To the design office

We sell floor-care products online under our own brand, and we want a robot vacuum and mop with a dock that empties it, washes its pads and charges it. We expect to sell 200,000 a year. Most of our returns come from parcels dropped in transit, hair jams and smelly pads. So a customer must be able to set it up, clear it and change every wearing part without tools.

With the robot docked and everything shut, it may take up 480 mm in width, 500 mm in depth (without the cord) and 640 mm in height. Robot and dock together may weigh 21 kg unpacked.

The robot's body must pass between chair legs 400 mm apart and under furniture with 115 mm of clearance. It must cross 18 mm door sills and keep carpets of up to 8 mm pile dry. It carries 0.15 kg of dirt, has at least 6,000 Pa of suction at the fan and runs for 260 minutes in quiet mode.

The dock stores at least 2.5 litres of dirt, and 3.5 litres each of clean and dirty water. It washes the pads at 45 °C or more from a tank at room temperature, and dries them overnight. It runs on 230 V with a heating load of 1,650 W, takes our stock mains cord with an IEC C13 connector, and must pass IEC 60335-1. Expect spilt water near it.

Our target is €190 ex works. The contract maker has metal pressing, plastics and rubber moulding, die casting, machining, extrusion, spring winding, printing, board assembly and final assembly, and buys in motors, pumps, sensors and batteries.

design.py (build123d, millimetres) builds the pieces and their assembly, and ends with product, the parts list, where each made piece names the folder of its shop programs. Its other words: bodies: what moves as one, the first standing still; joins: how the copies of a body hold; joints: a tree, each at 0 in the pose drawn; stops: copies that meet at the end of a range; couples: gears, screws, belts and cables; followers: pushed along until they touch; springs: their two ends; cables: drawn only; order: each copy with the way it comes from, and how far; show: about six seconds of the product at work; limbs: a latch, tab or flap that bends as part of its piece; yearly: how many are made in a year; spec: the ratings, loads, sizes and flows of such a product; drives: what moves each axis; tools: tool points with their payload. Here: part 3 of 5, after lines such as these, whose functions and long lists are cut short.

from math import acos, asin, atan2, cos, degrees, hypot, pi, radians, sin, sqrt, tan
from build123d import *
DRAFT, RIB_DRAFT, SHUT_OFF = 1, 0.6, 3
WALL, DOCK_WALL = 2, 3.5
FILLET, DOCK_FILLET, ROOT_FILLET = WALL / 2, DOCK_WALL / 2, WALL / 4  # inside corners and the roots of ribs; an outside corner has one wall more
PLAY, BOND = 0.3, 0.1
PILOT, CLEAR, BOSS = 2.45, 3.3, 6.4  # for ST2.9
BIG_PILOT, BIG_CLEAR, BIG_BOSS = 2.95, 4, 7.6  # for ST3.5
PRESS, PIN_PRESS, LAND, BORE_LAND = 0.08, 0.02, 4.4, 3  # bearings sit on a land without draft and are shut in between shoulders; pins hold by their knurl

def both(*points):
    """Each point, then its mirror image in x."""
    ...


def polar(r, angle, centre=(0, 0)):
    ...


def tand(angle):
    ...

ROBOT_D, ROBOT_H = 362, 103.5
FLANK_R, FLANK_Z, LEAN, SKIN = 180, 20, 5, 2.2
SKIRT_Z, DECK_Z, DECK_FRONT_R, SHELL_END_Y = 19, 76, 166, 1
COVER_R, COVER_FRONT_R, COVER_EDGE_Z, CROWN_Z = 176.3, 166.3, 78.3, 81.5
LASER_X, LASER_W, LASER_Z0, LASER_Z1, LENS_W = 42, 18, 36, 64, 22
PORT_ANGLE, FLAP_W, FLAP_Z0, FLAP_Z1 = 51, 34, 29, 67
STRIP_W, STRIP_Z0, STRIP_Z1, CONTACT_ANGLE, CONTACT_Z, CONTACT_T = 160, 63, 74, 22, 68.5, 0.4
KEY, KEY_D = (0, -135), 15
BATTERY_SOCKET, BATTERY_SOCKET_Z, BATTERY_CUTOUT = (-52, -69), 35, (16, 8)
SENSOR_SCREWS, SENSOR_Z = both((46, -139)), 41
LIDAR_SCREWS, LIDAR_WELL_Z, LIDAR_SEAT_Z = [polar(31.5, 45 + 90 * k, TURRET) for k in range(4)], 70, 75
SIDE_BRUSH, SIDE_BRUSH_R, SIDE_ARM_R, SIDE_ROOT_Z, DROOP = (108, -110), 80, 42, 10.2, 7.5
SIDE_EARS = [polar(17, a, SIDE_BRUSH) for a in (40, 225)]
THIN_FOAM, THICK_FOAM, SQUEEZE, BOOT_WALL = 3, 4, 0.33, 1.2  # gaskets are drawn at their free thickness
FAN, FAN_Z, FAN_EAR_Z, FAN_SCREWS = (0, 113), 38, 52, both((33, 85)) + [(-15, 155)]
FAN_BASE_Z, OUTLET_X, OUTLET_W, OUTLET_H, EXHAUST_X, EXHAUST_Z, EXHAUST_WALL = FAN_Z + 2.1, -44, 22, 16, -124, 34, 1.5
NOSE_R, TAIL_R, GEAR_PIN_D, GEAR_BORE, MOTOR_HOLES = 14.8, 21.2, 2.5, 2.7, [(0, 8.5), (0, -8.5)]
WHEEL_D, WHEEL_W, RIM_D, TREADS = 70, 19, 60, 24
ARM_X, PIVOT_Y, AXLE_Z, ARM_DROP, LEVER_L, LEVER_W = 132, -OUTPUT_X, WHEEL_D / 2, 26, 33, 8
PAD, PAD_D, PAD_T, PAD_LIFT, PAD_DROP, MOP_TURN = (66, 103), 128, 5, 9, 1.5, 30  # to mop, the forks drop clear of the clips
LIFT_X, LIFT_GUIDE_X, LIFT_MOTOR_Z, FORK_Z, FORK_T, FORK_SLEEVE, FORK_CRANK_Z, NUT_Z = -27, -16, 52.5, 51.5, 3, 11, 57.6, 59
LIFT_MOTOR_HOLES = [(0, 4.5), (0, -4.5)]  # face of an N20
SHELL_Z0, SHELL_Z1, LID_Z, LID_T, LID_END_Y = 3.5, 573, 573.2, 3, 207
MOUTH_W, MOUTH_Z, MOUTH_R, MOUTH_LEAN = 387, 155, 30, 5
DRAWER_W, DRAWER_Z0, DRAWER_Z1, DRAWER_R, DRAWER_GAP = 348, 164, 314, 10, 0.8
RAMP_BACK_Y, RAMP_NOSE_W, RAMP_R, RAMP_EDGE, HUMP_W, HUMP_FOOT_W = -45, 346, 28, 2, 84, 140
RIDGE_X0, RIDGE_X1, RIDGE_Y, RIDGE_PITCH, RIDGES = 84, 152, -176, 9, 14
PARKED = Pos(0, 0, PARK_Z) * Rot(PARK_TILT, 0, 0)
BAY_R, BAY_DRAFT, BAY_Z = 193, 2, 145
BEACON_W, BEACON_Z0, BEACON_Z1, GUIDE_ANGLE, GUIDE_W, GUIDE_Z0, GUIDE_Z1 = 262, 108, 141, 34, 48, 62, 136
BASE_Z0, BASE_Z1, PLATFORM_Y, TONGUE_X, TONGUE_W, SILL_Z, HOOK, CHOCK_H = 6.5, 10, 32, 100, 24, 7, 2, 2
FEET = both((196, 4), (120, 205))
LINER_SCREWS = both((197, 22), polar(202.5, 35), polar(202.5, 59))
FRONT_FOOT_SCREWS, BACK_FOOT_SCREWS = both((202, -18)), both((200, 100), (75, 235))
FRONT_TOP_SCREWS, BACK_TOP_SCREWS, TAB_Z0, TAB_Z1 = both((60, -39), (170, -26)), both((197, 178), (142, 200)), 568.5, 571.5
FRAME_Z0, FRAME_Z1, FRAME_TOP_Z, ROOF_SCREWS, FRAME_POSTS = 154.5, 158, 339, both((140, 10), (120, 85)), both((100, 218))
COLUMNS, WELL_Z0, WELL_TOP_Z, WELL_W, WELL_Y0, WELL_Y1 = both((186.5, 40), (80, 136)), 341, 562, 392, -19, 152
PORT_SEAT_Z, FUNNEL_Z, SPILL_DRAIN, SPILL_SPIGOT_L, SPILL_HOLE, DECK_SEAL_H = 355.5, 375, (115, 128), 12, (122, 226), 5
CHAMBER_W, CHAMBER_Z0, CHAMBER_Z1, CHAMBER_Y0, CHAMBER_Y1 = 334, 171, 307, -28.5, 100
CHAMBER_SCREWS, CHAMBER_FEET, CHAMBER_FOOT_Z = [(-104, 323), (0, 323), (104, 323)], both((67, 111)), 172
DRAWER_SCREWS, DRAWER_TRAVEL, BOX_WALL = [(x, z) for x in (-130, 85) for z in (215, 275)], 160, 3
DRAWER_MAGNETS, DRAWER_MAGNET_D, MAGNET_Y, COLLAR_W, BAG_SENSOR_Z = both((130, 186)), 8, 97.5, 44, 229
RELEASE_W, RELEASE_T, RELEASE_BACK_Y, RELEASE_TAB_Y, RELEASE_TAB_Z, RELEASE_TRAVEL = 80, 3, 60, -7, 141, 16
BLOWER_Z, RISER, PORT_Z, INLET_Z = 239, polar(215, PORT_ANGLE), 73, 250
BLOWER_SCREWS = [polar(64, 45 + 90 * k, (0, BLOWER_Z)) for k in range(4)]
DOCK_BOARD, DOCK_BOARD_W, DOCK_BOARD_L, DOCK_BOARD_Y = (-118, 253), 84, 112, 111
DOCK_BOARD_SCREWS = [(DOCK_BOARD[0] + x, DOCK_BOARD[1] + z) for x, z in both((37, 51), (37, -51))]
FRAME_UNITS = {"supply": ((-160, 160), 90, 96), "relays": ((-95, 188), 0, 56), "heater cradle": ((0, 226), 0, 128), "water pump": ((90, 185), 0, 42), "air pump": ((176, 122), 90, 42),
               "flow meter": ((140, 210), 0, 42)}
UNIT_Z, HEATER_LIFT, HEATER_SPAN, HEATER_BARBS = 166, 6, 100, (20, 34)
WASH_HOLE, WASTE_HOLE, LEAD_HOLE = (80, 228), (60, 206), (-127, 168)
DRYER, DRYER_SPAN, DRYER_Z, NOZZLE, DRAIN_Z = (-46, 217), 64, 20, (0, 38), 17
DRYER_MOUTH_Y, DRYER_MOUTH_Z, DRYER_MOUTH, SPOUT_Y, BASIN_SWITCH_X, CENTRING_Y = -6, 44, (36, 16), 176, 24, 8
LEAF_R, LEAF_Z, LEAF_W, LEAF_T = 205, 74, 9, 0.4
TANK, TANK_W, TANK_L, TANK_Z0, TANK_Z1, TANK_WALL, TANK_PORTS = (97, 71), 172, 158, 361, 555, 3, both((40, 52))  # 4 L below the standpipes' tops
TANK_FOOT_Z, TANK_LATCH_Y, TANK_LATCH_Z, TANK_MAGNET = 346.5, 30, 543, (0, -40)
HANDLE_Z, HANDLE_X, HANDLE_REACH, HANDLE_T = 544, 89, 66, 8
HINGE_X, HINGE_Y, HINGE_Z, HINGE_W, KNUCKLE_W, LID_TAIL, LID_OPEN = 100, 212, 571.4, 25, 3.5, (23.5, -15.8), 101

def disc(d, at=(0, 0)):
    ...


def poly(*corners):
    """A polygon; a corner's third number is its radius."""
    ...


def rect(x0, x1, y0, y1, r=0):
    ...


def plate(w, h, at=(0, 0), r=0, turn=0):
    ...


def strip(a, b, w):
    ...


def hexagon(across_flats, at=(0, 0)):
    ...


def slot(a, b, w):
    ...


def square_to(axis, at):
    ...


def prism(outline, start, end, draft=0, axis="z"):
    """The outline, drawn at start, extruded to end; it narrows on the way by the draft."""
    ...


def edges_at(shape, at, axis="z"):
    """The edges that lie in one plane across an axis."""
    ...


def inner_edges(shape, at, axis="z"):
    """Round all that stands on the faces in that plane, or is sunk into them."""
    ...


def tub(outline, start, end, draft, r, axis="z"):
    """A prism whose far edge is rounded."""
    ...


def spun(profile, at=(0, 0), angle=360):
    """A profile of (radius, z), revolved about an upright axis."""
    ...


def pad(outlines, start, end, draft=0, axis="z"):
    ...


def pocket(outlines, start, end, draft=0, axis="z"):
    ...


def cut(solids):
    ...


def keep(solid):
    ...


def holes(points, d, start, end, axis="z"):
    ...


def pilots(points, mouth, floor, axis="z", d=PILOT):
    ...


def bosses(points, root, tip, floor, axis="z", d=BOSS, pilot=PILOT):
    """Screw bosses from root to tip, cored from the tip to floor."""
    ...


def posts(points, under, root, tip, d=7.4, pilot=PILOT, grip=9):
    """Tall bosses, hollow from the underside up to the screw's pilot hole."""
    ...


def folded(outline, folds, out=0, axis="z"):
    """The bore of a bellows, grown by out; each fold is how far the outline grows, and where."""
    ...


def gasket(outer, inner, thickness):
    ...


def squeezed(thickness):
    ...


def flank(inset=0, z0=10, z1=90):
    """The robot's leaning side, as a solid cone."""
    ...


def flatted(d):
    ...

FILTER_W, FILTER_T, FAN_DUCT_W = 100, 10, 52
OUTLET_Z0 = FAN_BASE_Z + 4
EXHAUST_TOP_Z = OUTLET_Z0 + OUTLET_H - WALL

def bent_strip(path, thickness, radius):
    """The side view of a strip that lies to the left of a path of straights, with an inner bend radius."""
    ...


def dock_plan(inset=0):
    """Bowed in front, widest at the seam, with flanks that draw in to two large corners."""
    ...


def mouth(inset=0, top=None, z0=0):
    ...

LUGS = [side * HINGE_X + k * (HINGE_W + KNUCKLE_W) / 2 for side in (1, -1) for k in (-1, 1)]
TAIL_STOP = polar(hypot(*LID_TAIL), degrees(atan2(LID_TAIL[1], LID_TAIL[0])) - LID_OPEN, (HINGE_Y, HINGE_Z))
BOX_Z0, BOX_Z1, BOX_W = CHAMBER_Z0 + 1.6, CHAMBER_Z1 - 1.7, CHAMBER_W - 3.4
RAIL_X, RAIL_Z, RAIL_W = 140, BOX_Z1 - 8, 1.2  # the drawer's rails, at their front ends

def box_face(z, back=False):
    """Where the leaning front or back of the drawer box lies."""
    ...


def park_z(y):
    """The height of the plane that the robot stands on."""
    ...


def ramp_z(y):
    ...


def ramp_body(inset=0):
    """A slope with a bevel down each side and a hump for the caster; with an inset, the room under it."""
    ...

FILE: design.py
def make_ramp():
    with BuildPart() as p:
        add(ramp_body())
        ribs = [prism(plate(1.5, 200, (x, -120)), 0, 20, -RIB_DRAFT) for x in (-150, -122, -94, -50, 0, 50, 94, 122, 150)] + [prism(plate(400, 1.5, (0, y)), 0, 20, -RIB_DRAFT) for y in (-85, -125)]
        cut(ramp_body(3).cut(*ribs))
        for side in (1, -1):
            ridges = [poly((y - 1.5, ramp_z(y) - 0.5), (y - 0.5, ramp_z(y) + 0.6), (y + 0.5, ramp_z(y) + 0.6), (y + 1.5, ramp_z(y) - 0.5)) for y in [RIDGE_Y + k * RIDGE_PITCH for k in range(RIDGES)]]
            pad(ridges, side * RIDGE_X0, side * RIDGE_X1, 0, "x")
            root, back = RAMP_BACK_Y - 1, RAMP_BACK_Y + PLAY + DOCK_WALL + 0.4
            tongue = poly(*[(y, SILL_Z + z) for y, z in ((root, 0), (back, 0), (back, -HOOK), (back + 2, -HOOK), (back + 6, 0.8), (back + 6, 2.2), (root, 2.2))])
            pad(tongue, side * (TONGUE_X - TONGUE_W / 2), side * (TONGUE_X + TONGUE_W / 2), 0, "x")  # hook
    return p.part


def bay_r(z, inset=0):
    return BAY_R + inset - (z - BASE_Z1) * tand(BAY_DRAFT)


def bay_round(out=0):
    """The round back of the bay, carried on straight to the front."""
    plan = disc(2 * bay_r(0, out)) & rect(-250, 250, 0, 250)
    return prism(plan + rect(-bay_r(0, out), bay_r(0, out), -100, 0), 0, 170, BAY_DRAFT)


def bay(out=0, z0=BASE_Z1):
    """The room that the robot parks in, grown by out; it flares toward the mouth."""
    rim, deep = mouth(MOUTH_Z - FRAME_Z0 + DOCK_WALL - out, z0=z0), mouth(5.5 - out, BAY_Z + out, z0)
    flare = Solid.make_loft([f.moved(square_to("y", y).location).outer_wire() for f, y in ((rim, -36), (deep, -12))], True)
    return (prism(rim, -80, -36, 0, "y") + flare + prism(deep, -12, 220, 0, "y")) & bay_round(out)


def bay_face():
    return prism(dock_plan(-0.6), 0, 170, RIB_DRAFT)


def port_frame():
    """Along the dust port, z toward the robot."""
    return Plane((*RISER, PORT_Z), (0, 0, 1), (*polar(-1, PORT_ANGLE), 0)).location


def port_outline(out=0):
    """Wide enough for the robot's door to swing into."""
    return plate(44 + 2 * out, 42 + 2 * out, r=6 + out)


PORT_D = 32
LEAF_X = bay_r(LEAF_Z, 1.5) * sin(radians(CONTACT_ANGLE))


def bay_openings():
    """Beacon, drying air for each pad, wash nozzle, drain, basin switch, contacts and dust port."""
    outlines = [plate(44, 12, (0, (BEACON_Z0 + BEACON_Z1) / 2), 2), disc(8 + BOND, NOZZLE)] + [plate(40, 7, at, 2) for at in both((44, 33.5))]
    outlines += [poly((x - 8, BASE_Z1), (x + 8, BASE_Z1), (x + 7, DRAIN_Z + 8, 5), (x - 7, DRAIN_Z + 8, 5)) for x in (0, BASIN_SWITCH_X)]
    outlines += [plate(15, 3, (side * LEAF_X, LEAF_Z)) for side in (1, -1)] + [plate(35, 44, (polar(bay_r(PORT_Z, 0.7), PORT_ANGLE)[0], PORT_Z), 4)]
    return [prism(outline, 115, 240, 0, "y") for outline in outlines]


def finger_room(out=0):
    """In the bay's roof, behind the tab of the drawer's release."""
    half = RELEASE_W / 2 + 3 + out
    return prism(rect(-half, half, -44, RELEASE_TAB_Y + 20 + out, 4 + out), BAY_Z - 1, FRAME_Z0 - DOCK_WALL + out, SHUT_OFF)

def make_bay_liner():
    with BuildPart() as p:
        add([bay(DOCK_WALL), finger_room(DOCK_WALL)])
        pad([strip(s, (s[0] * 0.955, s[1] * 0.955), 2) for s in LINER_SCREWS], BASE_Z1, BASE_Z1 + 12, RIB_DRAFT)
        pad([disc(BIG_BOSS, s) for s in LINER_SCREWS], BASE_Z1 + 13, BASE_Z1, -RIB_DRAFT)
        pilots(LINER_SCREWS, BASE_Z1, BASE_Z1 + 11, d=BIG_PILOT)
        cut([bay(), finger_room()])
        keep(bay_face())
        bosses(ROOF_SCREWS, BAY_Z + DOCK_WALL, FRAME_Z0, BAY_Z + 1.5)
        cut(bay_openings())
        # a slot for the drawer's release; a rib on each wall centres the robot's skirt within 0.6
        pocket(rect(-RELEASE_W / 2 - PLAY, RELEASE_W / 2 + PLAY, RELEASE_TAB_Y - RELEASE_T - RELEASE_TRAVEL, RELEASE_TAB_Y, 1), FRAME_Z0 + 1.5, BAY_Z, DRAFT)
        add([prism(slot((x, CENTRING_Y), (x * 1.1, CENTRING_Y), 2), 32, 100, -RIB_DRAFT) & bay(1) for x in (FLANK_R + 1.5, -FLANK_R - 1.5)])
    return p.part


def bay_panel(outline, thickness):
    return (prism(outline, 100, 220, 0, "y") & bay_round(-BOND)) - bay_round(-BOND - thickness)


def make_beacon_window():
    with BuildPart() as p:
        add(bay_panel(rect(-BEACON_W / 2, BEACON_W / 2, BEACON_Z0, BEACON_Z1, 5), 1.8))
    return p.part


def make_guide_pad():
    with BuildPart() as p:
        add(bay_panel(rect(-GUIDE_W / 2, GUIDE_W / 2, GUIDE_Z0, GUIDE_Z1, 9), 2))
    return p.part


# Inside the dock
def platform(inset=0):
    """The hollow step that the drive wheels stand on."""
    half = MOUTH_W / 2 - 7 - inset
    top = prism(poly((-60, 0), (-60, park_z(-60) - inset), (60, park_z(60) - inset), (60, 0)), -200, 200, 0, "x")
    return top & prism(rect(-half, half, RAMP_BACK_Y + PLAY + inset, PLATFORM_Y - inset, 6 - inset), SHELL_Z0, 25, MOUTH_LEAN)


def basin(inset=0, front=PLATFORM_Y - 3):
    half = MOUTH_W / 2 - 8.5 - inset
    return disc(2 * (BAY_R - 1 - inset)) & rect(-half, half, front, 250)


LEAF_SCREWS = both(polar(LEAF_R, 90 - CONTACT_ANGLE))
DRYER_SCREWS = [(DRYER[0] + side * DRYER_SPAN / 2, DRYER[1] + 8) for side in (1, -1)]
BASIN_Z = 24


def make_basin_seal():
    """Lies on the basin's rim, so that what the pads throw on the wall runs back in."""
    with BuildPart() as p:
        pad(basin(-3, PLATFORM_Y), BASIN_Z - 1, BASIN_Z + 3)
        keep(bay(-BOND))
        pocket(basin(4.6, 0), BASIN_Z - 2, BASIN_Z + 4)
    return p.part


def dryer_duct_body(inset=0):
    """An arch over the wash nozzle, with a leg behind each pad."""
    half, gap, z0, z1 = 68 - inset, 12 + inset, 27 + inset, 68 - inset
    left = [(-gap, NOZZLE[1] + 8 + inset, 2 + inset), (-gap, z0, 4 - inset), (-half, z0, 4 - inset), (-half, z1, 4 - inset)]
    return tub(poly(*left, *[(-x, z, r) for x, z, r in left[::-1]]), 175, DRYER[1] + DRYER_MOUTH_Y - inset, RIB_DRAFT, WALL + FILLET - inset, "y")


def make_dryer_duct():
    back = DRYER[1] + DRYER_MOUTH_Y
    with BuildPart() as p:
        add(dryer_duct_body())
        cut([dryer_duct_body(WALL), bay_round(DOCK_WALL + BOND)])
        pocket(plate(*DRYER_MOUTH, (DRYER[0], DRYER_MOUTH_Z), 2), back - WALL, back, 0, "y")
    return p.part


def hook_windows():
    return [prism(rect(x - TONGUE_W / 2 - PLAY, x + TONGUE_W / 2 + PLAY, SILL_Z, SILL_Z + HOOK + 2.7), RAMP_BACK_Y + 6, -100, 0, "y") for x in (TONGUE_X, -TONGUE_X)]


def make_base():
    with BuildPart() as p:
        pad(dock_plan(DOCK_WALL + 2 * PLAY) & rect(-250, 250, RAMP_BACK_Y + 2, 300), BASE_Z0, BASE_Z1)
        add(prism(basin(), BASE_Z1, BASIN_Z, DRAFT) - prism(basin(2.2, 0), BASIN_Z, BASE_Z1 - 1, DRAFT))
        add(platform() - prism(rect(-250, 250, RAMP_BACK_Y + PLAY + DOCK_WALL, 100), 0, BASE_Z0))
        cut(platform(DOCK_WALL).cut(*[prism(plate(1.6, 200, (x, 0)), SHELL_Z0, 30, -RIB_DRAFT) - prism(plate(9, 300, (x, 0)), 0, BASE_Z0) for x in (-140, -121, -60, 0, 60, 121, 140)]))
        pad([plate(1.8, 170, (x, 125)) for x in (-140, -45, 45, 140)] + [plate(330, 1.8, (0, y)) for y in (55, 100, 145)], BASE_Z0, SHELL_Z0)
        pad([disc(17, f) - disc(12, f) for f in FEET], BASE_Z0, SHELL_Z0)
        pad([disc(BIG_BOSS, s) for s in FRONT_FOOT_SCREWS + BACK_FOOT_SCREWS], BASE_Z0 + 13, BASE_Z1, -RIB_DRAFT)
        pilots(FRONT_FOOT_SCREWS + BACK_FOOT_SCREWS, BASE_Z0, BASE_Z0 + 11, d=BIG_PILOT)
        holes(LINER_SCREWS, BIG_CLEAR, BASE_Z0, BASE_Z1)
        cut(hook_windows())
        bosses(DRYER_SCREWS, BASE_Z1, DRYER_Z, BASE_Z1 - 1, d=BIG_BOSS, pilot=BIG_PILOT)
        posts(LEAF_SCREWS, BASE_Z0, BASE_Z1, LEAF_Z, 8.4, grip=10)
        columns(FRAME_POSTS, BASE_Z0, BASE_Z1, FRAME_Z0, 18)
        holes([(0, DRAIN_Z), (BASIN_SWITCH_X, DRAIN_Z)], 9 + BOND, BAY_R - 8, BAY_R + 1, "y")
        holes([SPILL_HOLE], 7.4, BASE_Z0, BASE_Z1)
        # chocks hold the parked robot with 11 N against the 8 N of the leaves, the seal and the slope
        touch = -sqrt(WHEEL_D * CHOCK_H - CHOCK_H ** 2) - 0.2
        chock = poly(*[(touch + y, park_z(touch + y) + z) for y, z in ((0.6, -1), (0, CHOCK_H), (-2, CHOCK_H), (-18, -1))])
        for side in (1, -1):
            pad(chock, side * (ARM_X - WHEEL_W - 3), side * (ARM_X + 1), 0, "x")
    return p.part


def columns(points, under, root, tip, d):
    """Hollow pillars, each with a screw boss that hangs from its top."""
    pad([disc(d, c) for c in points], tip, root, -RIB_DRAFT)
    pocket([disc(d - 6, c) for c in points], tip - 3, under - 0.01, -RIB_DRAFT)
    pad([disc(BIG_BOSS, c) for c in points], tip - 13, tip - 2, -RIB_DRAFT)
    pilots(points, tip, tip - 11.5, d=BIG_PILOT)


TRAY_Z = -3


def make_wash_tray():
    """In the robot's frame: its scrubbing ribs reach up to the pads. A trough leads the water from the spout under each pad, which closes it from above."""
    top = TRAY_Z
    with BuildPart() as p:
        pad(basin(5.5, PLATFORM_Y + 2.5), top - 3, -0.4, DRAFT)
        pocket(basin(8, PLATFORM_Y + 5), -0.4, top, DRAFT)
        ways = {centre: degrees(atan2(SPOUT_Y - centre[1], -centre[0])) for centre in both(PAD)}
        trough_outlines = lambda w: [slot((0, SPOUT_Y), polar(15, angle, centre), w) for centre, angle in ways.items()]
        pad([slot(polar(16, angle + a, centre), polar(58, angle + a, centre), 2.4) for centre, angle in ways.items() for a in range(60, 360, 60)] + trough_outlines(12.8), top, 0)
        pocket(trough_outlines(8), top, 0)
        pocket([plate(1.4, 4.4, (x, PLATFORM_Y + 8)) for x in range(-132, 133, 6)], top - 3, top)  # strainer along the low edge
        legs = both((150, 48), (40, 48), (110, 132), (40, 168))
        add([prism(disc(10, s), top - 1, -24, DRAFT) - prism(disc(6.2, s), top - 3, -24, -DRAFT) for s in legs])
        cut(prism(plate(500, 500), -30, BASE_Z1).moved(PARKED.inverse()))
    return p.part


def unit_screws(name):
    at, turn, span = FRAME_UNITS[name]
    return [polar(side * span / 2, turn, at) for side in (1, -1)]


def frame_body(inset, z0):
    r, outline = DOCK_WALL + DOCK_FILLET - inset, (dock_plan(DOCK_WALL + 1 + inset) & rect(-250, 250, inset - 4, 300)).face()
    return tub(outline.fillet_2d(r + 2.5, outline.vertices().group_by(Axis.Y)[0]), FRAME_TOP_Z, z0, RIB_DRAFT, r)


def frame_openings():
    """For the bag chamber in front; for the exhaust and the mains inlet behind."""
    return [prism(outline, FRAME_TOP_Z + 1, DRAWER_Z0, SHUT_OFF) for outline in (rect(-186, 186, -30, 16), rect(-123, 123, 222, 270))]


def make_machine_frame():
    """A tub that carries the pumps and the tank well, and shuts in the mains wiring and the motor's noise."""
    with BuildPart() as p:
        add(frame_body(0, FRAME_Z0))
        cut([frame_body(DOCK_WALL, FRAME_Z1)])
        cut(frame_openings())
        pad([plate(2, 96, (x, 50)) for x in (-160, -80, 80, 160)], FRAME_Z1, CHAMBER_Z0 - DOCK_WALL - 0.2, RIB_DRAFT)
        pad([plate(2, 62, (x, 31)) for x in (-25, 25)], FRAME_Z1, DRAWER_Z0, RIB_DRAFT)  # the drawer's release slides on these
        columns(COLUMNS, FRAME_Z0, FRAME_Z1, WELL_Z0, 21)
        bosses(CHAMBER_FEET, FRAME_Z1, CHAMBER_FOOT_Z, FRAME_Z1, d=BIG_BOSS, pilot=BIG_PILOT)
        bosses([s for name in FRAME_UNITS for s in unit_screws(name)], FRAME_Z1, UNIT_Z, FRAME_Z0, d=BIG_BOSS, pilot=BIG_PILOT)
        holes(ROOF_SCREWS, CLEAR, FRAME_Z0, FRAME_Z1)
        holes(FRAME_POSTS, BIG_CLEAR, FRAME_Z0, FRAME_Z1)
        pocket([disc(42, RISER), disc(9, SPILL_HOLE)] + [disc(16, at) for at in (WASH_HOLE, WASTE_HOLE, LEAD_HOLE)], FRAME_Z0, FRAME_Z1)
    return p.part


def make_heater_cradle():
    """Holds the heater off the frame and shields the rear shell from it."""
    half, seats = FRAME_UNITS["heater cradle"][2] / 2, both((HEATER_SPAN / 2, 0))
    with BuildPart() as p:
        pad(rect(-half - 5, half + 5, -8, 15.6, 3), 0, WALL)
        pad(rect(-HEATER_SPAN / 2, HEATER_SPAN / 2, 13.4, 15.6), WALL, HEATER_LIFT + 34, RIB_DRAFT)
        pad([disc(BIG_BOSS, s) for s in seats], -6, 0, -RIB_DRAFT)
        bosses(seats, WALL, HEATER_LIFT, -6, d=BIG_BOSS, pilot=BIG_PILOT)
        holes(both((half, 0)), BIG_CLEAR, 0, WALL)
    return p.part


def chamber_outline(out=0):
    return rect(-CHAMBER_W / 2 - out, CHAMBER_W / 2 + out, CHAMBER_Z0 - out, CHAMBER_Z1 + out, 2.2 + out)


def chamber_room():
    """The fillet at its back wall is mitred in the corners, which stay tight for the drawer."""
    square = rect(-CHAMBER_W / 2, CHAMBER_W / 2, CHAMBER_Z0, CHAMBER_Z1)
    return prism(chamber_outline(), CHAMBER_Y0, CHAMBER_Y1, RIB_DRAFT, "y") & tub(square, CHAMBER_Y0, CHAMBER_Y1, RIB_DRAFT, DOCK_FILLET, "y")


def make_bag_chamber():
    back, inlet, motor = CHAMBER_Y1 + DOCK_WALL, (RISER[0], INLET_Z), (0, BLOWER_Z)
    with BuildPart() as p:
        add(tub(chamber_outline(DOCK_WALL), CHAMBER_Y0, back, RIB_DRAFT, 4, "y"))
        pad(rect(-DRAWER_W / 2 - 2, DRAWER_W / 2 + 2, DRAWER_Z0 - 2, CHAMBER_SCREWS[0][1] + 8, 8), CHAMBER_Y0, CHAMBER_Y0 + DOCK_WALL, 0, "y")
        fillet(inner_edges(p.part, CHAMBER_Y0 + DOCK_WALL, "y"), DOCK_FILLET)
        cut(chamber_room())
        holes(CHAMBER_SCREWS, BIG_CLEAR, CHAMBER_Y0, CHAMBER_Y0 + DOCK_WALL, "y")
        pocket(rect(-RELEASE_W / 2 - PLAY, RELEASE_W / 2 + PLAY, DRAWER_Z0 - 3, CHAMBER_Z0 - DOCK_WALL), CHAMBER_Y0, CHAMBER_Y0 + 2 * DOCK_WALL, 0, "y")
        # rails for the drawer: level where it runs on them, with draft on their flanks
        y0, y1 = CHAMBER_Y0 + 3, CHAMBER_Y1 + 1
        near, far = RAIL_W / 2, RAIL_W / 2 + (y1 - y0) * tand(RIB_DRAFT)
        for z0, z1 in ((CHAMBER_Z0 - 1, BOX_Z0), (BOX_Z1 + PLAY, CHAMBER_Z1 + 1)):
            pad([poly((x - near, y0), (x + near, y0), (x + far, y1), (x - far, y1)) for x in (-RAIL_X, RAIL_X)], z0, z1)
        for side in (1, -1):
            pad(poly((y0, RAIL_Z - near), (y1, RAIL_Z - far), (y1, RAIL_Z + far), (y0, RAIL_Z + near)), side * (BOX_W / 2 + PLAY), side * (CHAMBER_W / 2 + 1), 0, "x")
        # inlet stub, finger-proof suction grille, the bag sensor's window, bosses and feet
        pad(disc(37, inlet), back, RISER[1] - 24, RIB_DRAFT, "y")
        pad(disc(32, inlet), CHAMBER_Y1, CHAMBER_Y1 - 12, DRAFT, "y")
        bosses(BLOWER_SCREWS, back, back + 12, back - 1, "y", BIG_BOSS, BIG_PILOT)
        fillet((inner_edges(p.part, back, "y") + inner_edges(p.part, CHAMBER_Y1, "y")).filter_by(GeomType.CIRCLE), FILLET)
        holes([inlet], PORT_D, RISER[1] - 32, RISER[1] - 26, "y")
        pocket(disc(PORT_D, inlet), RISER[1] - 26, RISER[1] - 23, -10, "y")
        cut(tub(disc(PORT_D, inlet), RISER[1] - 32, back, RIB_DRAFT, FILLET, "y"))
        pocket(disc(27.6, inlet), back, CHAMBER_Y1 - 13, -RIB_DRAFT, "y")
        holes(DRAWER_MAGNETS, DRAWER_MAGNET_D + BOND, CHAMBER_Y1, MAGNET_Y + 4, "y")
        pocket([slot(polar(14, a, motor), polar(38, a, motor), 2.6) for a in range(0, 360, 20)] + [disc(3.5, BAG_SENSOR)], CHAMBER_Y1, back, 0, "y")
        bosses(DOCK_BOARD_SCREWS, back - 2, DOCK_BOARD_Y, back - 1, "y")
        pad([rect(x - 7, x + 7, CHAMBER_FOOT_Z, CHAMBER_FOOT_Z + DOCK_WALL) for x, y in CHAMBER_FEET], back - 1, CHAMBER_FEET[0][1] + 6, 0, "y")
        holes(CHAMBER_FEET, BIG_CLEAR, CHAMBER_FOOT_Z, CHAMBER_FOOT_Z + DOCK_WALL)
    return p.part


def box_outline(inset=0):
    return rect(inset - BOX_W / 2, BOX_W / 2 - inset, CHAMBER_Y0 - 2 + inset, CHAMBER_Y1 - 4 - inset, 8 - inset)


def box_notch():
    """Lets the air through to the suction grille."""
    return prism(poly((-150, BOX_Z1 + 1), (-144, BOX_Z0 + 28, 10), (96, BOX_Z0 + 28, 10), (102, BOX_Z1 + 1)), CHAMBER_Y1 - 10, CHAMBER_Y1 + 4, 0, "y")


COLLAR_X0, COLLAR_X1, COLLAR_Y = RISER[0] - COLLAR_W / 2 - PLAY, RISER[0] + COLLAR_W / 2 + PLAY, box_face(BOX_Z0, True) - BOX_WALL
BAG_SENSOR = (COLLAR_X0 + 1.9, BAG_SENSOR_Z)  # it sees the bag's collar through a window of the shut drawer


def collar_windows():
    """Behind the lips that hold the bag's collar, and in the corner beside them."""
    spans = ((COLLAR_X0, COLLAR_X0 + 3.8), (COLLAR_X1 - 3.8, COLLAR_X1), (COLLAR_X1 + 2.6, BOX_W / 2 + 1))
    return [prism(rect(*span, BOX_Z0 + BOX_WALL, INLET_Z + 16), COLLAR_Y - 2.3, 200, 0, "y") for span in spans]


def box_room():
    return tub(box_outline(BOX_WALL), BOX_Z1, BOX_Z0 + BOX_WALL, RIB_DRAFT, BOX_WALL / 2)


def make_drawer_box():
    back = CHAMBER_Y1 - 4
    with BuildPart() as p:
        add(tub(box_outline(), BOX_Z1, BOX_Z0, RIB_DRAFT, 1.5 * BOX_WALL))
        cut(box_room())
        cut(box_notch())
        # a slot for the bag's collar, and the seats of the magnets
        for x0, x1 in ((COLLAR_X0 - 4, COLLAR_X0 + 3.7), (COLLAR_X1 - 3.7, BOX_W / 2 - 1.6)):
            pad(rect(x0, x1, COLLAR_Y - 5.8, COLLAR_Y + 2.5) & box_outline(1.5), BOX_Z0 + 1, INLET_Z + 15, RIB_DRAFT)
        cut(collar_windows())
        pad(rect(RISER[0] - 1.5, RISER[0] + 1.5, COLLAR_Y - 3, COLLAR_Y + 2), BOX_Z0 + 1, INLET_Z - 26, RIB_DRAFT)
        holes(DRAWER_MAGNETS, DRAWER_MAGNET_D + BOND, MAGNET_Y - 4, back, "y")
        holes([(RISER[0], INLET_Z)], 34, back - 6, back + 1, "y")
        holes(DRAWER_SCREWS, BIG_CLEAR, CHAMBER_Y0 - 3, CHAMBER_Y0 + 4, "y")
    return p.part


DRAWER_GASKET = (rect(-DRAWER_W / 2 - 0.5, DRAWER_W / 2 + 0.5, CHAMBER_Z0 - DOCK_WALL, DRAWER_Z1 + 0.5, DRAWER_R), rect(-CHAMBER_W / 2 - 1, CHAMBER_W / 2 + 1, CHAMBER_Z0, CHAMBER_Z1 + 1, 4))


def make_drawer_gasket():
    return gasket(*DRAWER_GASKET, THIN_FOAM)


BLOWER_Y, MOTOR_HOUSING_L, MOTOR_FILLET = CHAMBER_Y1 + DOCK_WALL, 106.5, 1.5


def make_motor_housing():
    """Its z runs back from the chamber's wall."""
    end, inner, outer = MOTOR_HOUSING_L, MOTOR_FILLET, MOTOR_FILLET + 3
    with BuildPart() as p:
        add(spun([(55.3, 12), (58.5, 12), (58.2, 43, outer), (44.5, 43, inner), (43.5, end, outer), (0, end), (0, end - 3), (40.5, end - 3, inner), (41.5, 40, outer), (55, 40, inner)]))
        ears = [polar(64, 45 + 90 * k) for k in range(4)]
        add([prism(slot(e, (e[0] * 0.8, e[1] * 0.8), 11) - disc(113), 12, 15) for e in ears])
        holes(ears, BIG_CLEAR, 12, 15)
        pocket([slot(polar(14, a), polar(34, a), 5) for a in range(0, 360, 36)] + [disc(14)], MOTOR_HOUSING_L - 3, MOTOR_HOUSING_L)
    return p.part


def make_motor_cushion():
    """A ring that goes over one rim of the motor's fan housing."""
    with BuildPart() as p:
        add(spun([(42, 0), (55, 0, MOTOR_FILLET), (55, 10), (52.4, 10), (52.4, 4), (42, 4)]))
    return p.part


RISER_D, ELBOW_GRIP = 34, 0.6  # the soft elbow is pushed on the riser and into the chamber, and comes off to clear a blockage


def elbow_bore():
    seat = (RISER_D - ELBOW_GRIP) / 2
    return [spun([(0, -16.8), (15.6, -16.8), (16.1, 28), (seat, 28), (seat, 38), (seat + 0.6, 40), (seat + 0.6, 60), (0, 60)]).rotate(Axis.Y, 90), prism(disc(28.4), 52, 0, RIB_DRAFT)]


def make_dust_elbow():
    """A cup that takes the riser along +x, with a spigot along z."""
    with BuildPart() as p:
        add(spun([(0, -19.4), (18.6, -19), (19.3, 40), (0, 40)]).rotate(Axis.Y, 90))
        pad(disc(PORT_D + ELBOW_GRIP), 0, 32)
        cut(elbow_bore())
    return p.part


def make_riser_pipe():
    with BuildPart() as p:
        pad(disc(RISER_D) - disc(RISER_D - 2 * WALL), PORT_Z + 30, INLET_Z - 28)
    return p.part


def from_port(solid):
    return solid.moved(port_frame().inverse())


def port_bores():
    return [spun([(0, 15), (14.8, 15), (15, 30), ((RISER_D + BOND) / 2, 30), (RISER_D / 2 + 0.35, 60), (0, 60)]).rotate(Axis.Y, 90), tub(port_outline(3), 30, -19.3, DRAFT, FILLET)]


def make_dust_port():
    """A box behind the bay's wall that the robot's door opens into; the riser stands on it along +x."""
    with BuildPart() as p:
        add(tub(port_outline(5.2), 30, -21.5, DRAFT, FILLET + WALL))
        add(prism(rect(-32, 29, -31, 31, 11), 30, 10) & from_port(bay_round(DOCK_WALL + 2.2)))
        fillet([e for w in p.faces().filter_by(GeomType.CONE).filter_by(lambda f: f.inner_wires())[0].inner_wires() for e in w.edges()], FILLET)
        pad(disc(38.9), 22, 42, RIB_DRAFT, "x")
        cut([from_port(bay_round(DOCK_WALL + BOND)), *port_bores()])
    return p.part


PORT_FOLDS = [(0, 22), (0, 28.6), (4, 32), (0, 35.4), (2.5, 48)]


def make_port_seal():
    """A bellows on the bay's wall; the parked robot presses its lip back by 1.5."""
    with BuildPart() as p:
        add(folded(port_outline, PORT_FOLDS, 1.5))
        add(prism(port_outline(7), 22, 30) - from_port(bay_round(-1.5)))
        keep(from_port(bay_round(-BOND)))
        cut([folded(port_outline, PORT_FOLDS), from_port(flank(1.5).moved(PARKED))])
    return p.part


LEAF_PATH, LEAF_BEND, LEAF_FREE = [(-5, 0), (22, 0), (32.7, 22.3), (29.7, 27.1)], 2, -9


def make_contact_leaf():
    """Its screw stands on the origin, and x points at the robot. It is formed 9 degrees flatter than it sits: the parked robot presses its nose back by 3.8, with 1.9 N."""
    with BuildPart() as p:
        pad(bent_strip(LEAF_PATH, LEAF_T, LEAF_BEND), -LEAF_W / 2, LEAF_W / 2, 0, "y")
        holes([(0, 0)], CLEAR, -1, 1)
    return p.part


def well_outline(out=0):
    return rect(-WELL_W / 2 - out, WELL_W / 2 + out, WELL_Y0 - out, WELL_Y1 + out, 20 + out)


def store_outline(out=0):
    """A pocket behind the tanks for spare bags and the cleaning tool."""
    return rect(-72 - out, 72 + out, 168 - out, 226 + out, 10 + out)


def troughs(out=0, top=WELL_TOP_Z):
    front = TAIL_STOP[0] - (top - TAIL_STOP[1]) * tand(RIB_DRAFT)
    outlines = [rect(side * HINGE_X - HINGE_W / 2 - out, side * HINGE_X + HINGE_W / 2 + out, front - out, HINGE_Y + 28.8 + min(out, 2.4)) for side in (1, -1)]
    floor = HINGE_Z - hypot(*LID_TAIL) - 1.5 - out
    solids = [prism(outline, top, floor, RIB_DRAFT) for outline in outlines]
    return [s.fillet(DOCK_FILLET + out / 2, s.edges() - edges_at(s, top)) for s in solids]


STORE_Z, BRACE_T, BRACE_PITCH, WELL_ROOT_FILLET = 372, 3.1, 16, 0.8
BRACES = [side * HINGE_X + k * BRACE_PITCH / 2 for side in (1, -1) for k in (-1, 1)]
WELL_PORTS = [(side * TANK[0] + x, TANK[1] + y) for side in (1, -1) for x, y in TANK_PORTS]
WELL_Z1 = WELL_Z0 + DOCK_WALL


def port_rooms(out=0):
    """Under the pedestals that lift the three grommets out of any spilt water."""
    top, r = PORT_SEAT_Z - DOCK_WALL + out, 10.5 + out
    return [spun([(0, WELL_Z0), (r + (top - WELL_Z0) * tand(DRAFT), WELL_Z0), (r, top, 1.5 + out / 3), (0, top)], s) for s in WELL_PORTS[1:]]


def tank_guides():
    """Ribs on all four sides of each tank, with a funnel on top; the tank stands on their toes."""
    clear = lambda z: 0.4 - (TANK_Z1 - z) * tand(DRAFT)
    top = FUNNEL_Z + 25
    room = folded(lambda out: tank_outline(-out), [(clear(TANK_FOOT_Z), TANK_FOOT_Z), (clear(FUNNEL_Z), FUNNEL_Z), (7, top + 0.1)])
    ribs = [plate(w, 1.6, (x, TANK[1] + y)) for x, w in ((0, 50), (182, 24), (-182, 24)) for y in (-45, 45)]
    ribs += [rect(x - 0.8, x + 0.8, y0, y1) for x, y0, y1 in both(*[(TANK[0] + dx, *span) for dx in (-55, 55) for span in ((WELL_Y0 + 2, 5), (137, WELL_Y1 - 2))])]
    return [prism(rib, top, WELL_Z1 - 1, -RIB_DRAFT).cut(*[room.moved(Pos(x, y)) for x, y in both(TANK)]) for rib in ribs]


def make_tank_well():
    """A closed tray over the mains wiring: what is spilt on its deck runs into the well, and from there down a hose and out under the base."""
    under, tops, lip = WELL_TOP_Z - DOCK_WALL, FRONT_TOP_SCREWS + BACK_TOP_SCREWS, TAB_Z0 - 0.2
    outer = DOCK_FILLET + DOCK_WALL
    with BuildPart() as p:
        # the well, the store and the troughs of the lid's hinges hang from the deck
        pad(dock_plan(), under, WELL_TOP_Z)
        add([tub(well_outline(DOCK_WALL), under, WELL_Z0, DRAFT, outer), tub(store_outline(DOCK_WALL), under, STORE_Z, DRAFT, outer), *troughs(DOCK_WALL)])
        fillet(inner_edges(p.part, under), DOCK_FILLET)
        keep(prism(dock_plan(DOCK_WALL + 1), WELL_Z0 - 1, WELL_TOP_Z + 1))
        cut([tub(well_outline(), WELL_TOP_Z, WELL_Z1, DRAFT, DOCK_FILLET), tub(store_outline(), WELL_TOP_Z, STORE_Z + DOCK_WALL, DRAFT, DOCK_FILLET)])
        fillet(inner_edges(p.part, WELL_TOP_Z), outer)
        # pedestals of the ports
        add(port_rooms(DOCK_WALL))
        cut(port_rooms())
        fillet(inner_edges(p.part, WELL_Z1), DOCK_FILLET)
        fillet(inner_edges(p.part, WELL_Z0), outer)
        # braces from the troughs to the well's back wall, guides, the deck's lip, collars round the screws and the drain
        brace = prism(poly((WELL_Y1 + 1, under + 1), (WELL_Y1, under - 85), (WELL_Y1 + 6, under - 85), (TAIL_STOP[0] + 6, under - 18), (TAIL_STOP[0] + 6, under + 1)), -200, 200, 0, "x")
        add([prism(plate(BRACE_T, 200, (x, WELL_Y1)), under + 1, under - 95, RIB_DRAFT) & brace for x in BRACES] + tank_guides())
        fillet(p.edges(Select.NEW), WELL_ROOT_FILLET)
        add(prism(dock_plan(DOCK_WALL + 2), WELL_TOP_Z, lip, RIB_DRAFT) - tub(dock_plan(DOCK_WALL + 3.5), lip, WELL_TOP_Z, RIB_DRAFT, WELL_ROOT_FILLET))
        cut(troughs(top=WELL_TOP_Z + 1))
        holes(WELL_PORTS[1:], 17, PORT_SEAT_Z - DOCK_WALL, PORT_SEAT_Z)
        pad([disc(11.4, c) for c in COLUMNS], WELL_Z1 + 6, WELL_Z1, -RIB_DRAFT)
        pocket([disc(8, c) for c in COLUMNS], WELL_Z1 + 6, WELL_Z1, RIB_DRAFT)
        holes(COLUMNS, BIG_CLEAR, WELL_Z0, WELL_Z1)
        pad(disc(6, SPILL_DRAIN), WELL_Z0, WELL_Z0 - SPILL_SPIGOT_L, RIB_DRAFT)  # for a hose of 5 bore
        pocket(disc(3.9, SPILL_DRAIN), WELL_Z1, WELL_Z0 - SPILL_SPIGOT_L, RIB_DRAFT)
        pad([disc(BIG_BOSS, s) for s in tops], under, under - 3)
        bosses(tops, WELL_TOP_Z - 1, TAB_Z0, under - 1.2, d=BIG_BOSS, pilot=BIG_PILOT)
        lug = poly((HINGE_Y - 9, WELL_TOP_Z), (HINGE_Y + 4.6, WELL_TOP_Z), (HINGE_Y + 3.4, HINGE_Z + 3.4, 3), (HINGE_Y - 3.4, HINGE_Z + 3.4, 3))
        for x in LUGS:
            pad(lug, x - KNUCKLE_W / 2, x + KNUCKLE_W / 2, 0, "x")
        holes([(HINGE_Y, HINGE_Z)], 3 - PIN_PRESS, -120, 120, "x")
    return p.part


def make_deck_seal():
    """Foam tape round the deck's lip, which the shells squeeze by a third."""
    with BuildPart() as p:
        pad(dock_plan(DOCK_WALL + 2 - THIN_FOAM) - dock_plan(DOCK_WALL + 2), WELL_TOP_Z + 1, WELL_TOP_Z + 1 + DECK_SEAL_H)
    return p.part


def tank_outline(inset=0):
    return plate(TANK_W - 2 * inset, TANK_L - 2 * inset, r=18 - inset)


def handle_hole(side):
    """Blind, so that the tank stays tight."""
    return prism(disc(4 - PIN_PRESS, (0, HANDLE_Z)), side * (HANDLE_X - 4.7), side * (HANDLE_X + 40), 0, "x")


TANK_SPIGOT = TANK_WALL + squeezed(THICK_FOAM)


def tank_body():
    return prism(tank_outline(), TANK_Z1, TANK_FOOT_Z, DRAFT)


def make_water_tank():
    """It stands on a skirt that guards its spigots."""
    floor, tip = TANK_Z0 + TANK_WALL, TANK_FOOT_Z + 0.5
    with BuildPart() as p:
        add(tank_body())
        pad(plate(2 * HANDLE_X, 12, r=2), TANK_Z1, HANDLE_Z - 7, DRAFT)
        for side in (1, -1):
            lug = poly(*[(side * (TANK_W / 2 + x), TANK_LATCH_Z + z) for x, z in ((-0.7, 0), (0.9, 0), (0.9, 0.6), (-0.7, 4.5))])
            pad(lug, side * (TANK_LATCH_Y - 4), side * (TANK_LATCH_Y + 4), 0, "y")
        cut([tub(tank_outline(TANK_WALL), TANK_Z1, floor, DRAFT, TANK_WALL / 2), tub(tank_outline(6.2), TANK_FOOT_Z, TANK_Z0, DRAFT, TANK_WALL / 2)])
        add([spun([(0, TANK_Z0), (6, TANK_Z0), (5.85, tip + 1.2), (5, tip), (0, tip)], s) for s in TANK_PORTS])
        pad([disc(15, s) for s in TANK_PORTS], floor, floor + 9, DRAFT)
        pad(disc(9.5, TANK_MAGNET), TANK_Z0, tip, RIB_DRAFT)  # seat of the magnet that tells the dock that the dirty tank is in
        fillet(inner_edges(p.part, TANK_Z0) + inner_edges(p.part, floor), FILLET)
        pocket([disc(11 + BOND, s) for s in TANK_PORTS], floor, floor + 9, -RIB_DRAFT)
        pocket([disc(8, s) for s in TANK_PORTS], floor, TANK_FOOT_Z, RIB_DRAFT)
        holes([TANK_MAGNET], 6 + BOND, tip, tip + 3)
        pocket(disc(4.6, TANK_MAGNET), tip + 3, TANK_Z0, RIB_DRAFT)
        cut([handle_hole(side) for side in (1, -1)])
    return p.part


def loop_window(side):
    return prism(plate(8.6, 4.9, (side * TANK_LATCH_Y, TANK_LATCH_Z + 2.35)), side * TANK_W / 2, side * (TANK_W / 2 + 30), 0, "x")


def make_tank_lid():
    """A loop on each side snaps over a lug of the tank."""
    with BuildPart() as p:
        pad([tank_outline()] + [plate(4.2, 16, (side * TANK_W / 2, side * TANK_LATCH_Y)) for side in (1, -1)], TANK_Z1, TANK_Z1 + TANK_WALL)
        pad([plate(2, 16, (side * (TANK_W / 2 + 1.1), side * TANK_LATCH_Y)) for side in (1, -1)], TANK_Z1, TANK_LATCH_Z - 5, RIB_DRAFT)
        cut([loop_window(side) for side in (1, -1)])
        add(prism(tank_outline(TANK_SPIGOT), TANK_Z1, TANK_Z1 - 6, RIB_DRAFT) - prism(tank_outline(TANK_SPIGOT + 1.8), TANK_Z1 - 6, TANK_Z1, RIB_DRAFT))
        pad(plate(2.2, 50), TANK_Z1 + TANK_WALL, TANK_Z1 + 11, DRAFT)
    return p.part


TANK_GASKET = (tank_outline(TANK_SPIGOT - THICK_FOAM), tank_outline(TANK_SPIGOT))


def make_tank_gasket():
    """Closed-cell foam round the lid's spigot."""
    return gasket(*TANK_GASKET, 5)


BAIL, GRIP = (HANDLE_X + 0.5, HANDLE_REACH), 9  # half the width and the reach, inside; the depth of the grip


def make_tank_handle():
    """A bail that folds down on its tank's lid, deepest where the hand lifts; its pins lie on the x axis."""
    inner = lambda out=0: plate(2 * (BAIL[0] + out), 2 * (BAIL[1] + out), r=4 + out)
    outer = lambda inset=0: plate(2 * (BAIL[0] + 3.7 - inset), 2 * (BAIL[1] + GRIP - inset), r=12 - inset)
    half = HANDLE_T / 2
    with BuildPart() as p:
        add([prism(outer(), 0, end, DRAFT) - prism(inner(), 0, end, -DRAFT) for end in (half, -half)])
        keep(prism(rect(-100, 5, -half, half, half - 0.1), -100, 100, 0, "x"))
        for side in (1, -1):
            pocket(outer(WALL) - rect(-100, 100, -BAIL[1] - 0.8, 100) - inner(WALL), side * half, side * 1.5, DRAFT)
        holes([(0, 0)], 4.25, -100, 100, "x")
    return p.part


STANDPIPE_L = 170


def make_standpipe():
    with BuildPart() as p:
        pad(disc(11) - disc(8), 0, STANDPIPE_L)
    return p.part


def make_tank_port():
    """A silicone grommet whose bead seals on a tank's spigot, with a sleeve for a hose connector; z = 0 on its pedestal."""
    outside = [(11, 2), (11, 0), (8.6, 0), (8.6, -DOCK_WALL), (9.4, -DOCK_WALL - 0.3), (8.6, -6), (8.6, -10), (5.4, -12), (5.4, -16)]
    with BuildPart() as p:
        add(spun([*outside, (3.6, -16), (3.6, -10.5), (6.1, -9), (6.1, -2.8), (5.45, -1.7), (6.1, -0.6), (6.2, 0.3), (7.8, 2)]))
    return p.part


# Standard parts
def revolved(profile):
    with BuildPart() as p:
        add(spun(profile))
    return p.part


def make_tapping_screw(d=2.9, length=9.5):
    head, height = 0.95 * d, 0.83 * d
    return revolved([(0, -length), (0.1 * d, -length), (d / 2, 0.8 * d - length), (d / 2, 0), (head, 0), (head, 0.58 * height), (0.65 * head, height), (0, height)])


def make_pan_screw(length, d=3):
    head, height, rim = {1.6: (1.6, 1.3, 0.58), 2.5: (2.5, 2.1, 0.94), 3: (2.8, 2.4, 1.1)}[d]
    return revolved([(0, -length), (0.38 * d, -length), (d / 2, 0.12 * d - length), (d / 2, 0), (head, 0), (head, rim), (0.57 * head, height), (0, height)])


def make_pin(d, length):
    return revolved([(0, 0), (0.4 * d, 0), (d / 2, d / 10), (d / 2, length - d / 10), (0.4 * d, length), (0, length)])


def make_ring(bore, outside, width):
    return revolved([(bore / 2, 0), (outside / 2, 0), (outside / 2, width), (bore / 2, width)])


def make_bearing(bore, outside, width):
    """Inner and outer ring."""
    split = bore + 0.32 * (outside - bore)
    return make_ring(bore, split, width), make_ring(split + 0.1, outside, width)


def make_puck(d, height):
    return revolved([(0, 0), (d / 2, 0), (d / 2, height), (0, height)])


def make_nut():
    with BuildPart() as p:
        pad(hexagon(7) - disc(4), 0, 3.2)
    return p.part


def make_e_clip():
    with BuildPart() as p:
        pad(disc(9) - disc(4) - rect(0, 5, -1.7, 1.7), 0, 0.7)
    return p.part


def make_foot():
    return revolved([(0, 0), (8, 0), (6.7, -3.5), (0, -3.5)])


def make_guide_pin():
    length = FORK_SLEEVE + PAD_LIFT
    return revolved([(0, -10), (1.2, -10), (1.5, -9.5), (1.5, length), (2.5, length), (2.5, length + 1), (0, length + 1)])

# Bought units, drawn by their outsides
def make_block(w, length, height, r=0.5):
    with BuildPart() as p:
        pad(plate(w, length, r=r), 0, height)
    return p.part


def make_motor_can(d, length, shaft, encoder=0, boss=(6.2, 1.5), tapped_holes=MOTOR_HOLES, thread=3):
    """A brushed motor behind z = 0; the encoder is a board and cap on its tail."""
    with BuildPart() as p:
        add(spun([(0, boss[1]), (boss[0] / 2, boss[1]), (boss[0] / 2, 0), (d / 2, 0, 0.8), (d / 2, -length), (4, -length), (4, -length - 1.5), (0, -length - 1.5)]))
        if encoder:
            pad(disc(d - 2), -length, -length - encoder)
        holes([(0, 0)], d - 6.4, -4, 4 - length)
        holes([(0, 0)], shaft + 0.06, boss[1], 1 - length)
        holes(tapped_holes, thread, 0, -4)
    return p.part


def make_motor_rotor(d, length, shaft, reach):
    with BuildPart() as p:
        pad(disc(shaft), 1.1 - length, reach - 4.5)
        pad(flatted(shaft), reach - 4.5, reach)
        pad(disc(d - 7), -4.1, 4.1 - length)
    return p.part


def make_side_motor():
    with BuildPart() as p:
        add(spun([(0, 0), (13, 0), (13, 13), (12.2, 13), (12.2, 32), (4, 32), (4, 33.5), (0, 33.5)]))
        ears = [(x - SIDE_BRUSH[0], y - SIDE_BRUSH[1]) for x, y in SIDE_EARS]
        pad([slot((0, 0), e, 8) for e in ears], 0, WALL)
        holes(ears, CLEAR, 0, WALL)
        holes([(0, 0)], 7.06, 0, 8)
    return p.part


def make_side_motor_shaft():
    with BuildPart() as p:
        pad(disc(7), -7, 7.95)
        pad(plate(5, 5), -7, -10.5)
    return p.part


def make_lift_motor():
    with BuildPart() as p:
        pad(plate(10, 12), 0, -9)
        pad(disc(12) & plate(10, 12), -9, -24)
        pad(plate(10.6, 11.6, r=1), -24, -30)  # encoder
        holes([(0, 0)], 3.06, 0, -8)
        holes(LIFT_MOTOR_HOLES, 1.6, 0, -2.6)
    return p.part


def make_lift_screw():
    return revolved([(0, -7.95), (1.5, -7.95), (1.5, 0.1), (2, 0.1), (2, 19), (0, 19)])


LIDAR_HEAD_Z = 81


def make_lidar_base():
    ears = [polar(31.5, 45 + 90 * k) for k in range(4)]
    with BuildPart() as p:
        pad(disc(54), LIDAR_WELL_Z + 0.5, LIDAR_HEAD_Z - 0.1)
        pad([slot((0, 0), e, 7) for e in ears], LIDAR_SEAT_Z, LIDAR_SEAT_Z + 1.5)
        holes(ears, CLEAR, LIDAR_SEAT_Z, LIDAR_HEAD_Z)
        holes([(0, 0)], 12.06, LIDAR_HEAD_Z, LIDAR_WELL_Z + 3)
    return p.part


def make_lidar_head():
    with BuildPart() as p:
        add(spun([(0, LIDAR_WELL_Z + 3.05), (6, LIDAR_WELL_Z + 3.05), (6, LIDAR_HEAD_Z), (27, LIDAR_HEAD_Z), (27, ROBOT_H - 5.5, 2), (0, ROBOT_H - 5.5)]))
        holes([(x, 88) for x in (-7, 7)], 8, -30, -22, "y")
    return p.part


def make_fan_scroll():
    ears = [(x - FAN[0], y - FAN[1]) for x, y in FAN_SCREWS]
    z = FAN_BASE_Z
    with BuildPart() as p:
        add(spun([(0, z), (23, z), (23, z + 2.5), (35, z + 2.5, 5), (35, z + 22, 6), (21, z + 22), (21, z + 26), (0, z + 26)]))
        pad(rect(0, OUTLET_W, OUTLET_Z0, OUTLET_Z0 + OUTLET_H, 2 + BOND), 0, OUTLET_X, 0, "x")
        pad([slot((0, 0), e, 8) for e in ears], FAN_EAR_Z, FAN_EAR_Z + WALL)
        pad(poly((-16, -12), (16, -12), (10, 16), (-10, 16)), z + 26, z + 28)
        holes(ears, CLEAR, FAN_EAR_Z, FAN_EAR_Z + WALL)
        holes([(0, 0)], 64, z + 5, z + 18)
        holes([(0, 0)], 30, z, z + 6)
        holes([(0, 0)], 8.06, z + 10, z + 25)
        pocket(rect(OUTLET_X, 0, WALL, OUTLET_W - WALL), OUTLET_Z0 + WALL, EXHAUST_TOP_Z)
    return p.part


def make_impeller():
    z = FAN_BASE_Z
    with BuildPart() as p:
        add(spun([(0, z + 15.5), (26, z + 15.5), (26, z + 17.9), (4, z + 17.9), (4, z + 24.95), (0, z + 24.95)]))
        pad([strip(polar(12, a), polar(25.5, a + 35), 1) for a in range(0, 360, 40)], z + 6, z + 15.5)
    return p.part


def make_front_sensor():
    with BuildPart() as p:
        pad(disc(328) & rect(-52, 52, -170, -145), SENSOR_Z, SENSOR_Z + 24)
        pad([slot(s, (s[0], -147), 8) for s in SENSOR_SCREWS], SENSOR_Z, SENSOR_Z + WALL)
        holes(SENSOR_SCREWS, CLEAR, SENSOR_Z, SENSOR_Z + WALL)
        holes([(x, SENSOR_Z + 11) for x in (-LASER_X, 0, LASER_X)], 8, -170, -155, "y")
    return p.part


def make_speaker():
    """Its cone opens toward +z."""
    return revolved([(0, -9), (7.5, -9), (7.5, -5), (14, -3), (14, 0), (12.5, 0), (4, -3), (0, -2)])


def make_float_valve():
    """Caps a standpipe that ends at z = 0."""
    with BuildPart() as p:
        add(spun([(5.55, -6), (9, -6), (9, 16), (0, 16), (0, 14.5), (7.5, 14.5), (7.5, 2), (4, 1), (4, 0), (5.55, 0)]))
        pocket([plate(4, 4, polar(8, a), 0, a) for a in range(0, 360, 60)], 4, 12)
    return p.part


def make_light_gate():
    with BuildPart() as p:
        pad(plate(12, 6), 0, 14)
        pocket(plate(5.2, 7), 5, 14)
    return p.part


def make_start_key():
    top = CROWN_Z - (CROWN_Z - COVER_EDGE_Z) * (KEY[1] / COVER_R) ** 2
    return revolved([(0, DECK_Z - 5), (5.95, DECK_Z - 5), (5.95, DECK_Z), (KEY_D / 2, DECK_Z), (KEY_D / 2, top - 0.1, 0.5), (0, top - 0.1)])


def make_power_switch():
    with BuildPart() as p:
        pad(plate(12.9, 6.9), -8, 0)
        pad(plate(17, 9, r=1), 0, 0.8)
        pad(plate(4, 4, (2.5, 0)), 0.8, 2.2)
    return p.part


def make_battery_socket():
    """With the pack's plug in it; z = 0 on top of its flange."""
    w, h = [size - 0.2 for size in BATTERY_CUTOUT]
    with BuildPart() as p:
        pad(plate(w, h, r=1), -9, WALL + 5)
        pad(plate(w + 3, h + 3, r=1), 0, -1.5)
        pad([poly((side * (w / 2 - 1), WALL + 0.05), (side * (w / 2 + 0.6), WALL + 0.05), (side * (w / 2 - 0.1), WALL + 4), (side * (w / 2 - 1), WALL + 4)) for side in (1, -1)], -2, 2, 0, "y")
    return p.part


def make_filter():
    with BuildPart() as p:
        pad(plate(FILTER_W - 0.6, FILTER_T, r=FILLET), 0, 47, -RIB_DRAFT)
        chamfer(p.edges().group_by(Axis.Z)[0], 0.8)
        pocket([plate(2, 8, (x, -FILTER_T / 2)) for x in range(-44, 45, 4)], 3, 44)
    return p.part


def make_tuft():
    root = SIDE_ARM_R - 15
    with BuildPart() as p:
        with BuildSketch(Plane.YZ.offset(root)):
            Rectangle(2.4, 2.2)
        with BuildSketch(Plane.YZ.offset(SIDE_ARM_R)):
            Rectangle(2.4, 2.2)
        with BuildSketch(Plane.YZ.offset(SIDE_BRUSH_R)):
            Rectangle(6, 1)
        loft(ruled=True)
    return p.part


def make_emptying_motor():
    with BuildPart() as p:
        add(spun([(18, 0), (52.5, 0, 2), (52.5, 33.6, 2), (36, 33.6), (36, 88, 5), (14, 88), (14, 98), (0, 98), (0, 95), (4.03, 95), (4.03, 82), (19.5, 82), (19.5, 38), (4.03, 38), (4.03, 20), (50, 20), (50, 2), (18, 2)]))
        pocket([slot(polar(39, a - 10), polar(39, a + 10), 4) for a in range(0, 360, 45)], 19, 34)
    return p.part


def make_emptying_rotor():
    with BuildPart() as p:
        add(spun([(0, 12), (46, 12), (46, 13.5), (8, 13.5), (8, 19.95), (4, 19.95), (4, 38.05), (19, 38.05), (19, 81), (4, 81), (4, 94), (0, 94)]))
        pad([strip(polar(17, a), polar(45, a + 40), 0.8) for a in range(0, 360, 40)], 3.5, 12)
    return p.part


def make_dust_bag():
    collar = box_face(INLET_Z - 26, True) - BOX_WALL
    with BuildPart() as p:
        pad(rect(-135, 157, BOX_Z0 + BOX_WALL, BOX_Z1 - 10, 25), -18, collar - 7, 0, "y")
        pocket(rect(-134, 156, BOX_Z0 + BOX_WALL + 1, BOX_Z1 - 11, 24), -17, collar - 8, 0, "y")
        pad(disc(35, (RISER[0], INLET_Z)), collar - 7, collar - 2.5, 0, "y")
        pad(plate(COLLAR_W, 52, (RISER[0], INLET_Z), 3), collar - 2.5, collar, 0, "y")
        holes([(RISER[0], INLET_Z)], 32.2, collar - 10, collar, "y")
    return p.part


def footed(span):
    """The foot of a unit on the machine frame, with a hole at each end."""
    pad(slot((-span / 2, 0), (span / 2, 0), 10), 0, WALL)
    holes(both((span / 2, 0)), BIG_CLEAR, 0, WALL)


def make_boxed_unit(name, w, height):
    span = FRAME_UNITS[name][2]
    with BuildPart() as p:
        pad(plate(span - 12, w, r=3), 0, height)
        footed(span)
    return p.part


PUMP_H, METER_H = 68, 24


def make_pump():
    with BuildPart() as p:
        add(spun([(0, 0), (13.85, 0), (13.85, 40), (15, 40), (15, PUMP_H, 2), (0, PUMP_H)]))
        pad([disc(5, (x, 0)) for x in (-7, 7)], PUMP_H, PUMP_H + 10)
        footed(FRAME_UNITS["water pump"][2])
    return p.part


def make_flow_meter():
    with BuildPart() as p:
        pad(disc(28), 0, METER_H)
        pad([disc(5, (x, 0)) for x in (-7, 7)], METER_H, METER_H + 10)
        footed(FRAME_UNITS["flow meter"][2])
    return p.part


def make_heater():
    """Its hoses go on at one end and its mains leads at the other."""
    with BuildPart() as p:
        pad(rect(-12, 12, 0, 30, 6), -43, 43, 0, "x")
        pad([disc(5, (x, 0)) for x in HEATER_BARBS], 30, 40)
        pad(disc(16), 30, 37)
        footed(HEATER_SPAN)
    return p.part


def make_dryer():
    with BuildPart() as p:
        pad(disc(75, (0, 62)), DRYER_MOUTH_Y, 22, 0, "y")
        pad(rect(-25, 25, DRYER_MOUTH_Y, 22), 0, 34)
        pad(slot((-DRYER_SPAN / 2, 8), (DRYER_SPAN / 2, 8), 10), 0, WALL)
        pocket([rect(side * 27.5, side * 40, -7, 23) for side in (1, -1)], WALL, 110)
        holes(both((DRYER_SPAN / 2, 8)), BIG_CLEAR, 0, WALL)
        pocket(plate(*DRYER_MOUTH, (0, DRYER_MOUTH_Z - DRYER_Z), 2), DRYER_MOUTH_Y, 10, 0, "y")
        holes([(0, 62)], 44, 22, 12, "y")
    return p.part


def make_barb(nipple):
    """A hose fitting with a shank of 8; z = 0 under its collar, the hose goes on at +z."""
    r = nipple / 2
    return revolved([(r - 0.9, -5), (4, -5), (4, 0), (5.5, 0), (5.5, 2), (r - 0.3, 2), (r - 0.3, 7), (r, 7), (r - 0.3, 11), (r - 0.9, 11)])


NOZZLE_Y = bay_r(NOZZLE[1] - 5.5, DOCK_WALL)


def make_wash_nozzle():
    """A hose fitting with a long, closed shank; its spout looks down along +y, into the tray's troughs."""
    spout = SPOUT_Y - NOZZLE_Y
    with BuildPart() as p:
        add(make_barb(5))
        add(spun([(1.6, -5), (4, -5), (4, spout - 2.5), (3, spout - 3.5), (0, spout - 3.5), (0, spout - 2), (1.6, spout - 2)]))
        holes([(0, spout)], 3, 0, 5, "y")
    return p.part


def make_basin_switch():
    """Its prism stands in the basin; z = 0 under its collar."""
    return revolved([(0, -9), (4.5, -4.5), (4.5, 0), (5.5, 0), (5.5, 2), (4, 2), (4, 10), (0, 10)])


def make_drain_elbow():
    """z = 0 under its collar, inside the basin; its mouth looks down along +y and ends 2 above the floor."""
    mouth = DRAIN_Z - BASE_Z1 - 2
    with BuildPart() as p:
        add(spun([(0, -11), (4.5, -11), (4.5, -2), (6, -2), (6, 0), (4.5, 0), (4.5, 3.5), (3.4, 3.5), (3.4, 9.5), (3.7, 9.5), (3.4, 13.5), (0, 13.5)]))
        pad(disc(8, (0, -6.5)), 0, mouth, 0, "y")
        holes([(0, 0)], 5.6, -9.3, 14)
        holes([(0, -6.5)], 5.4, 0, mouth, "y")
    return p.part
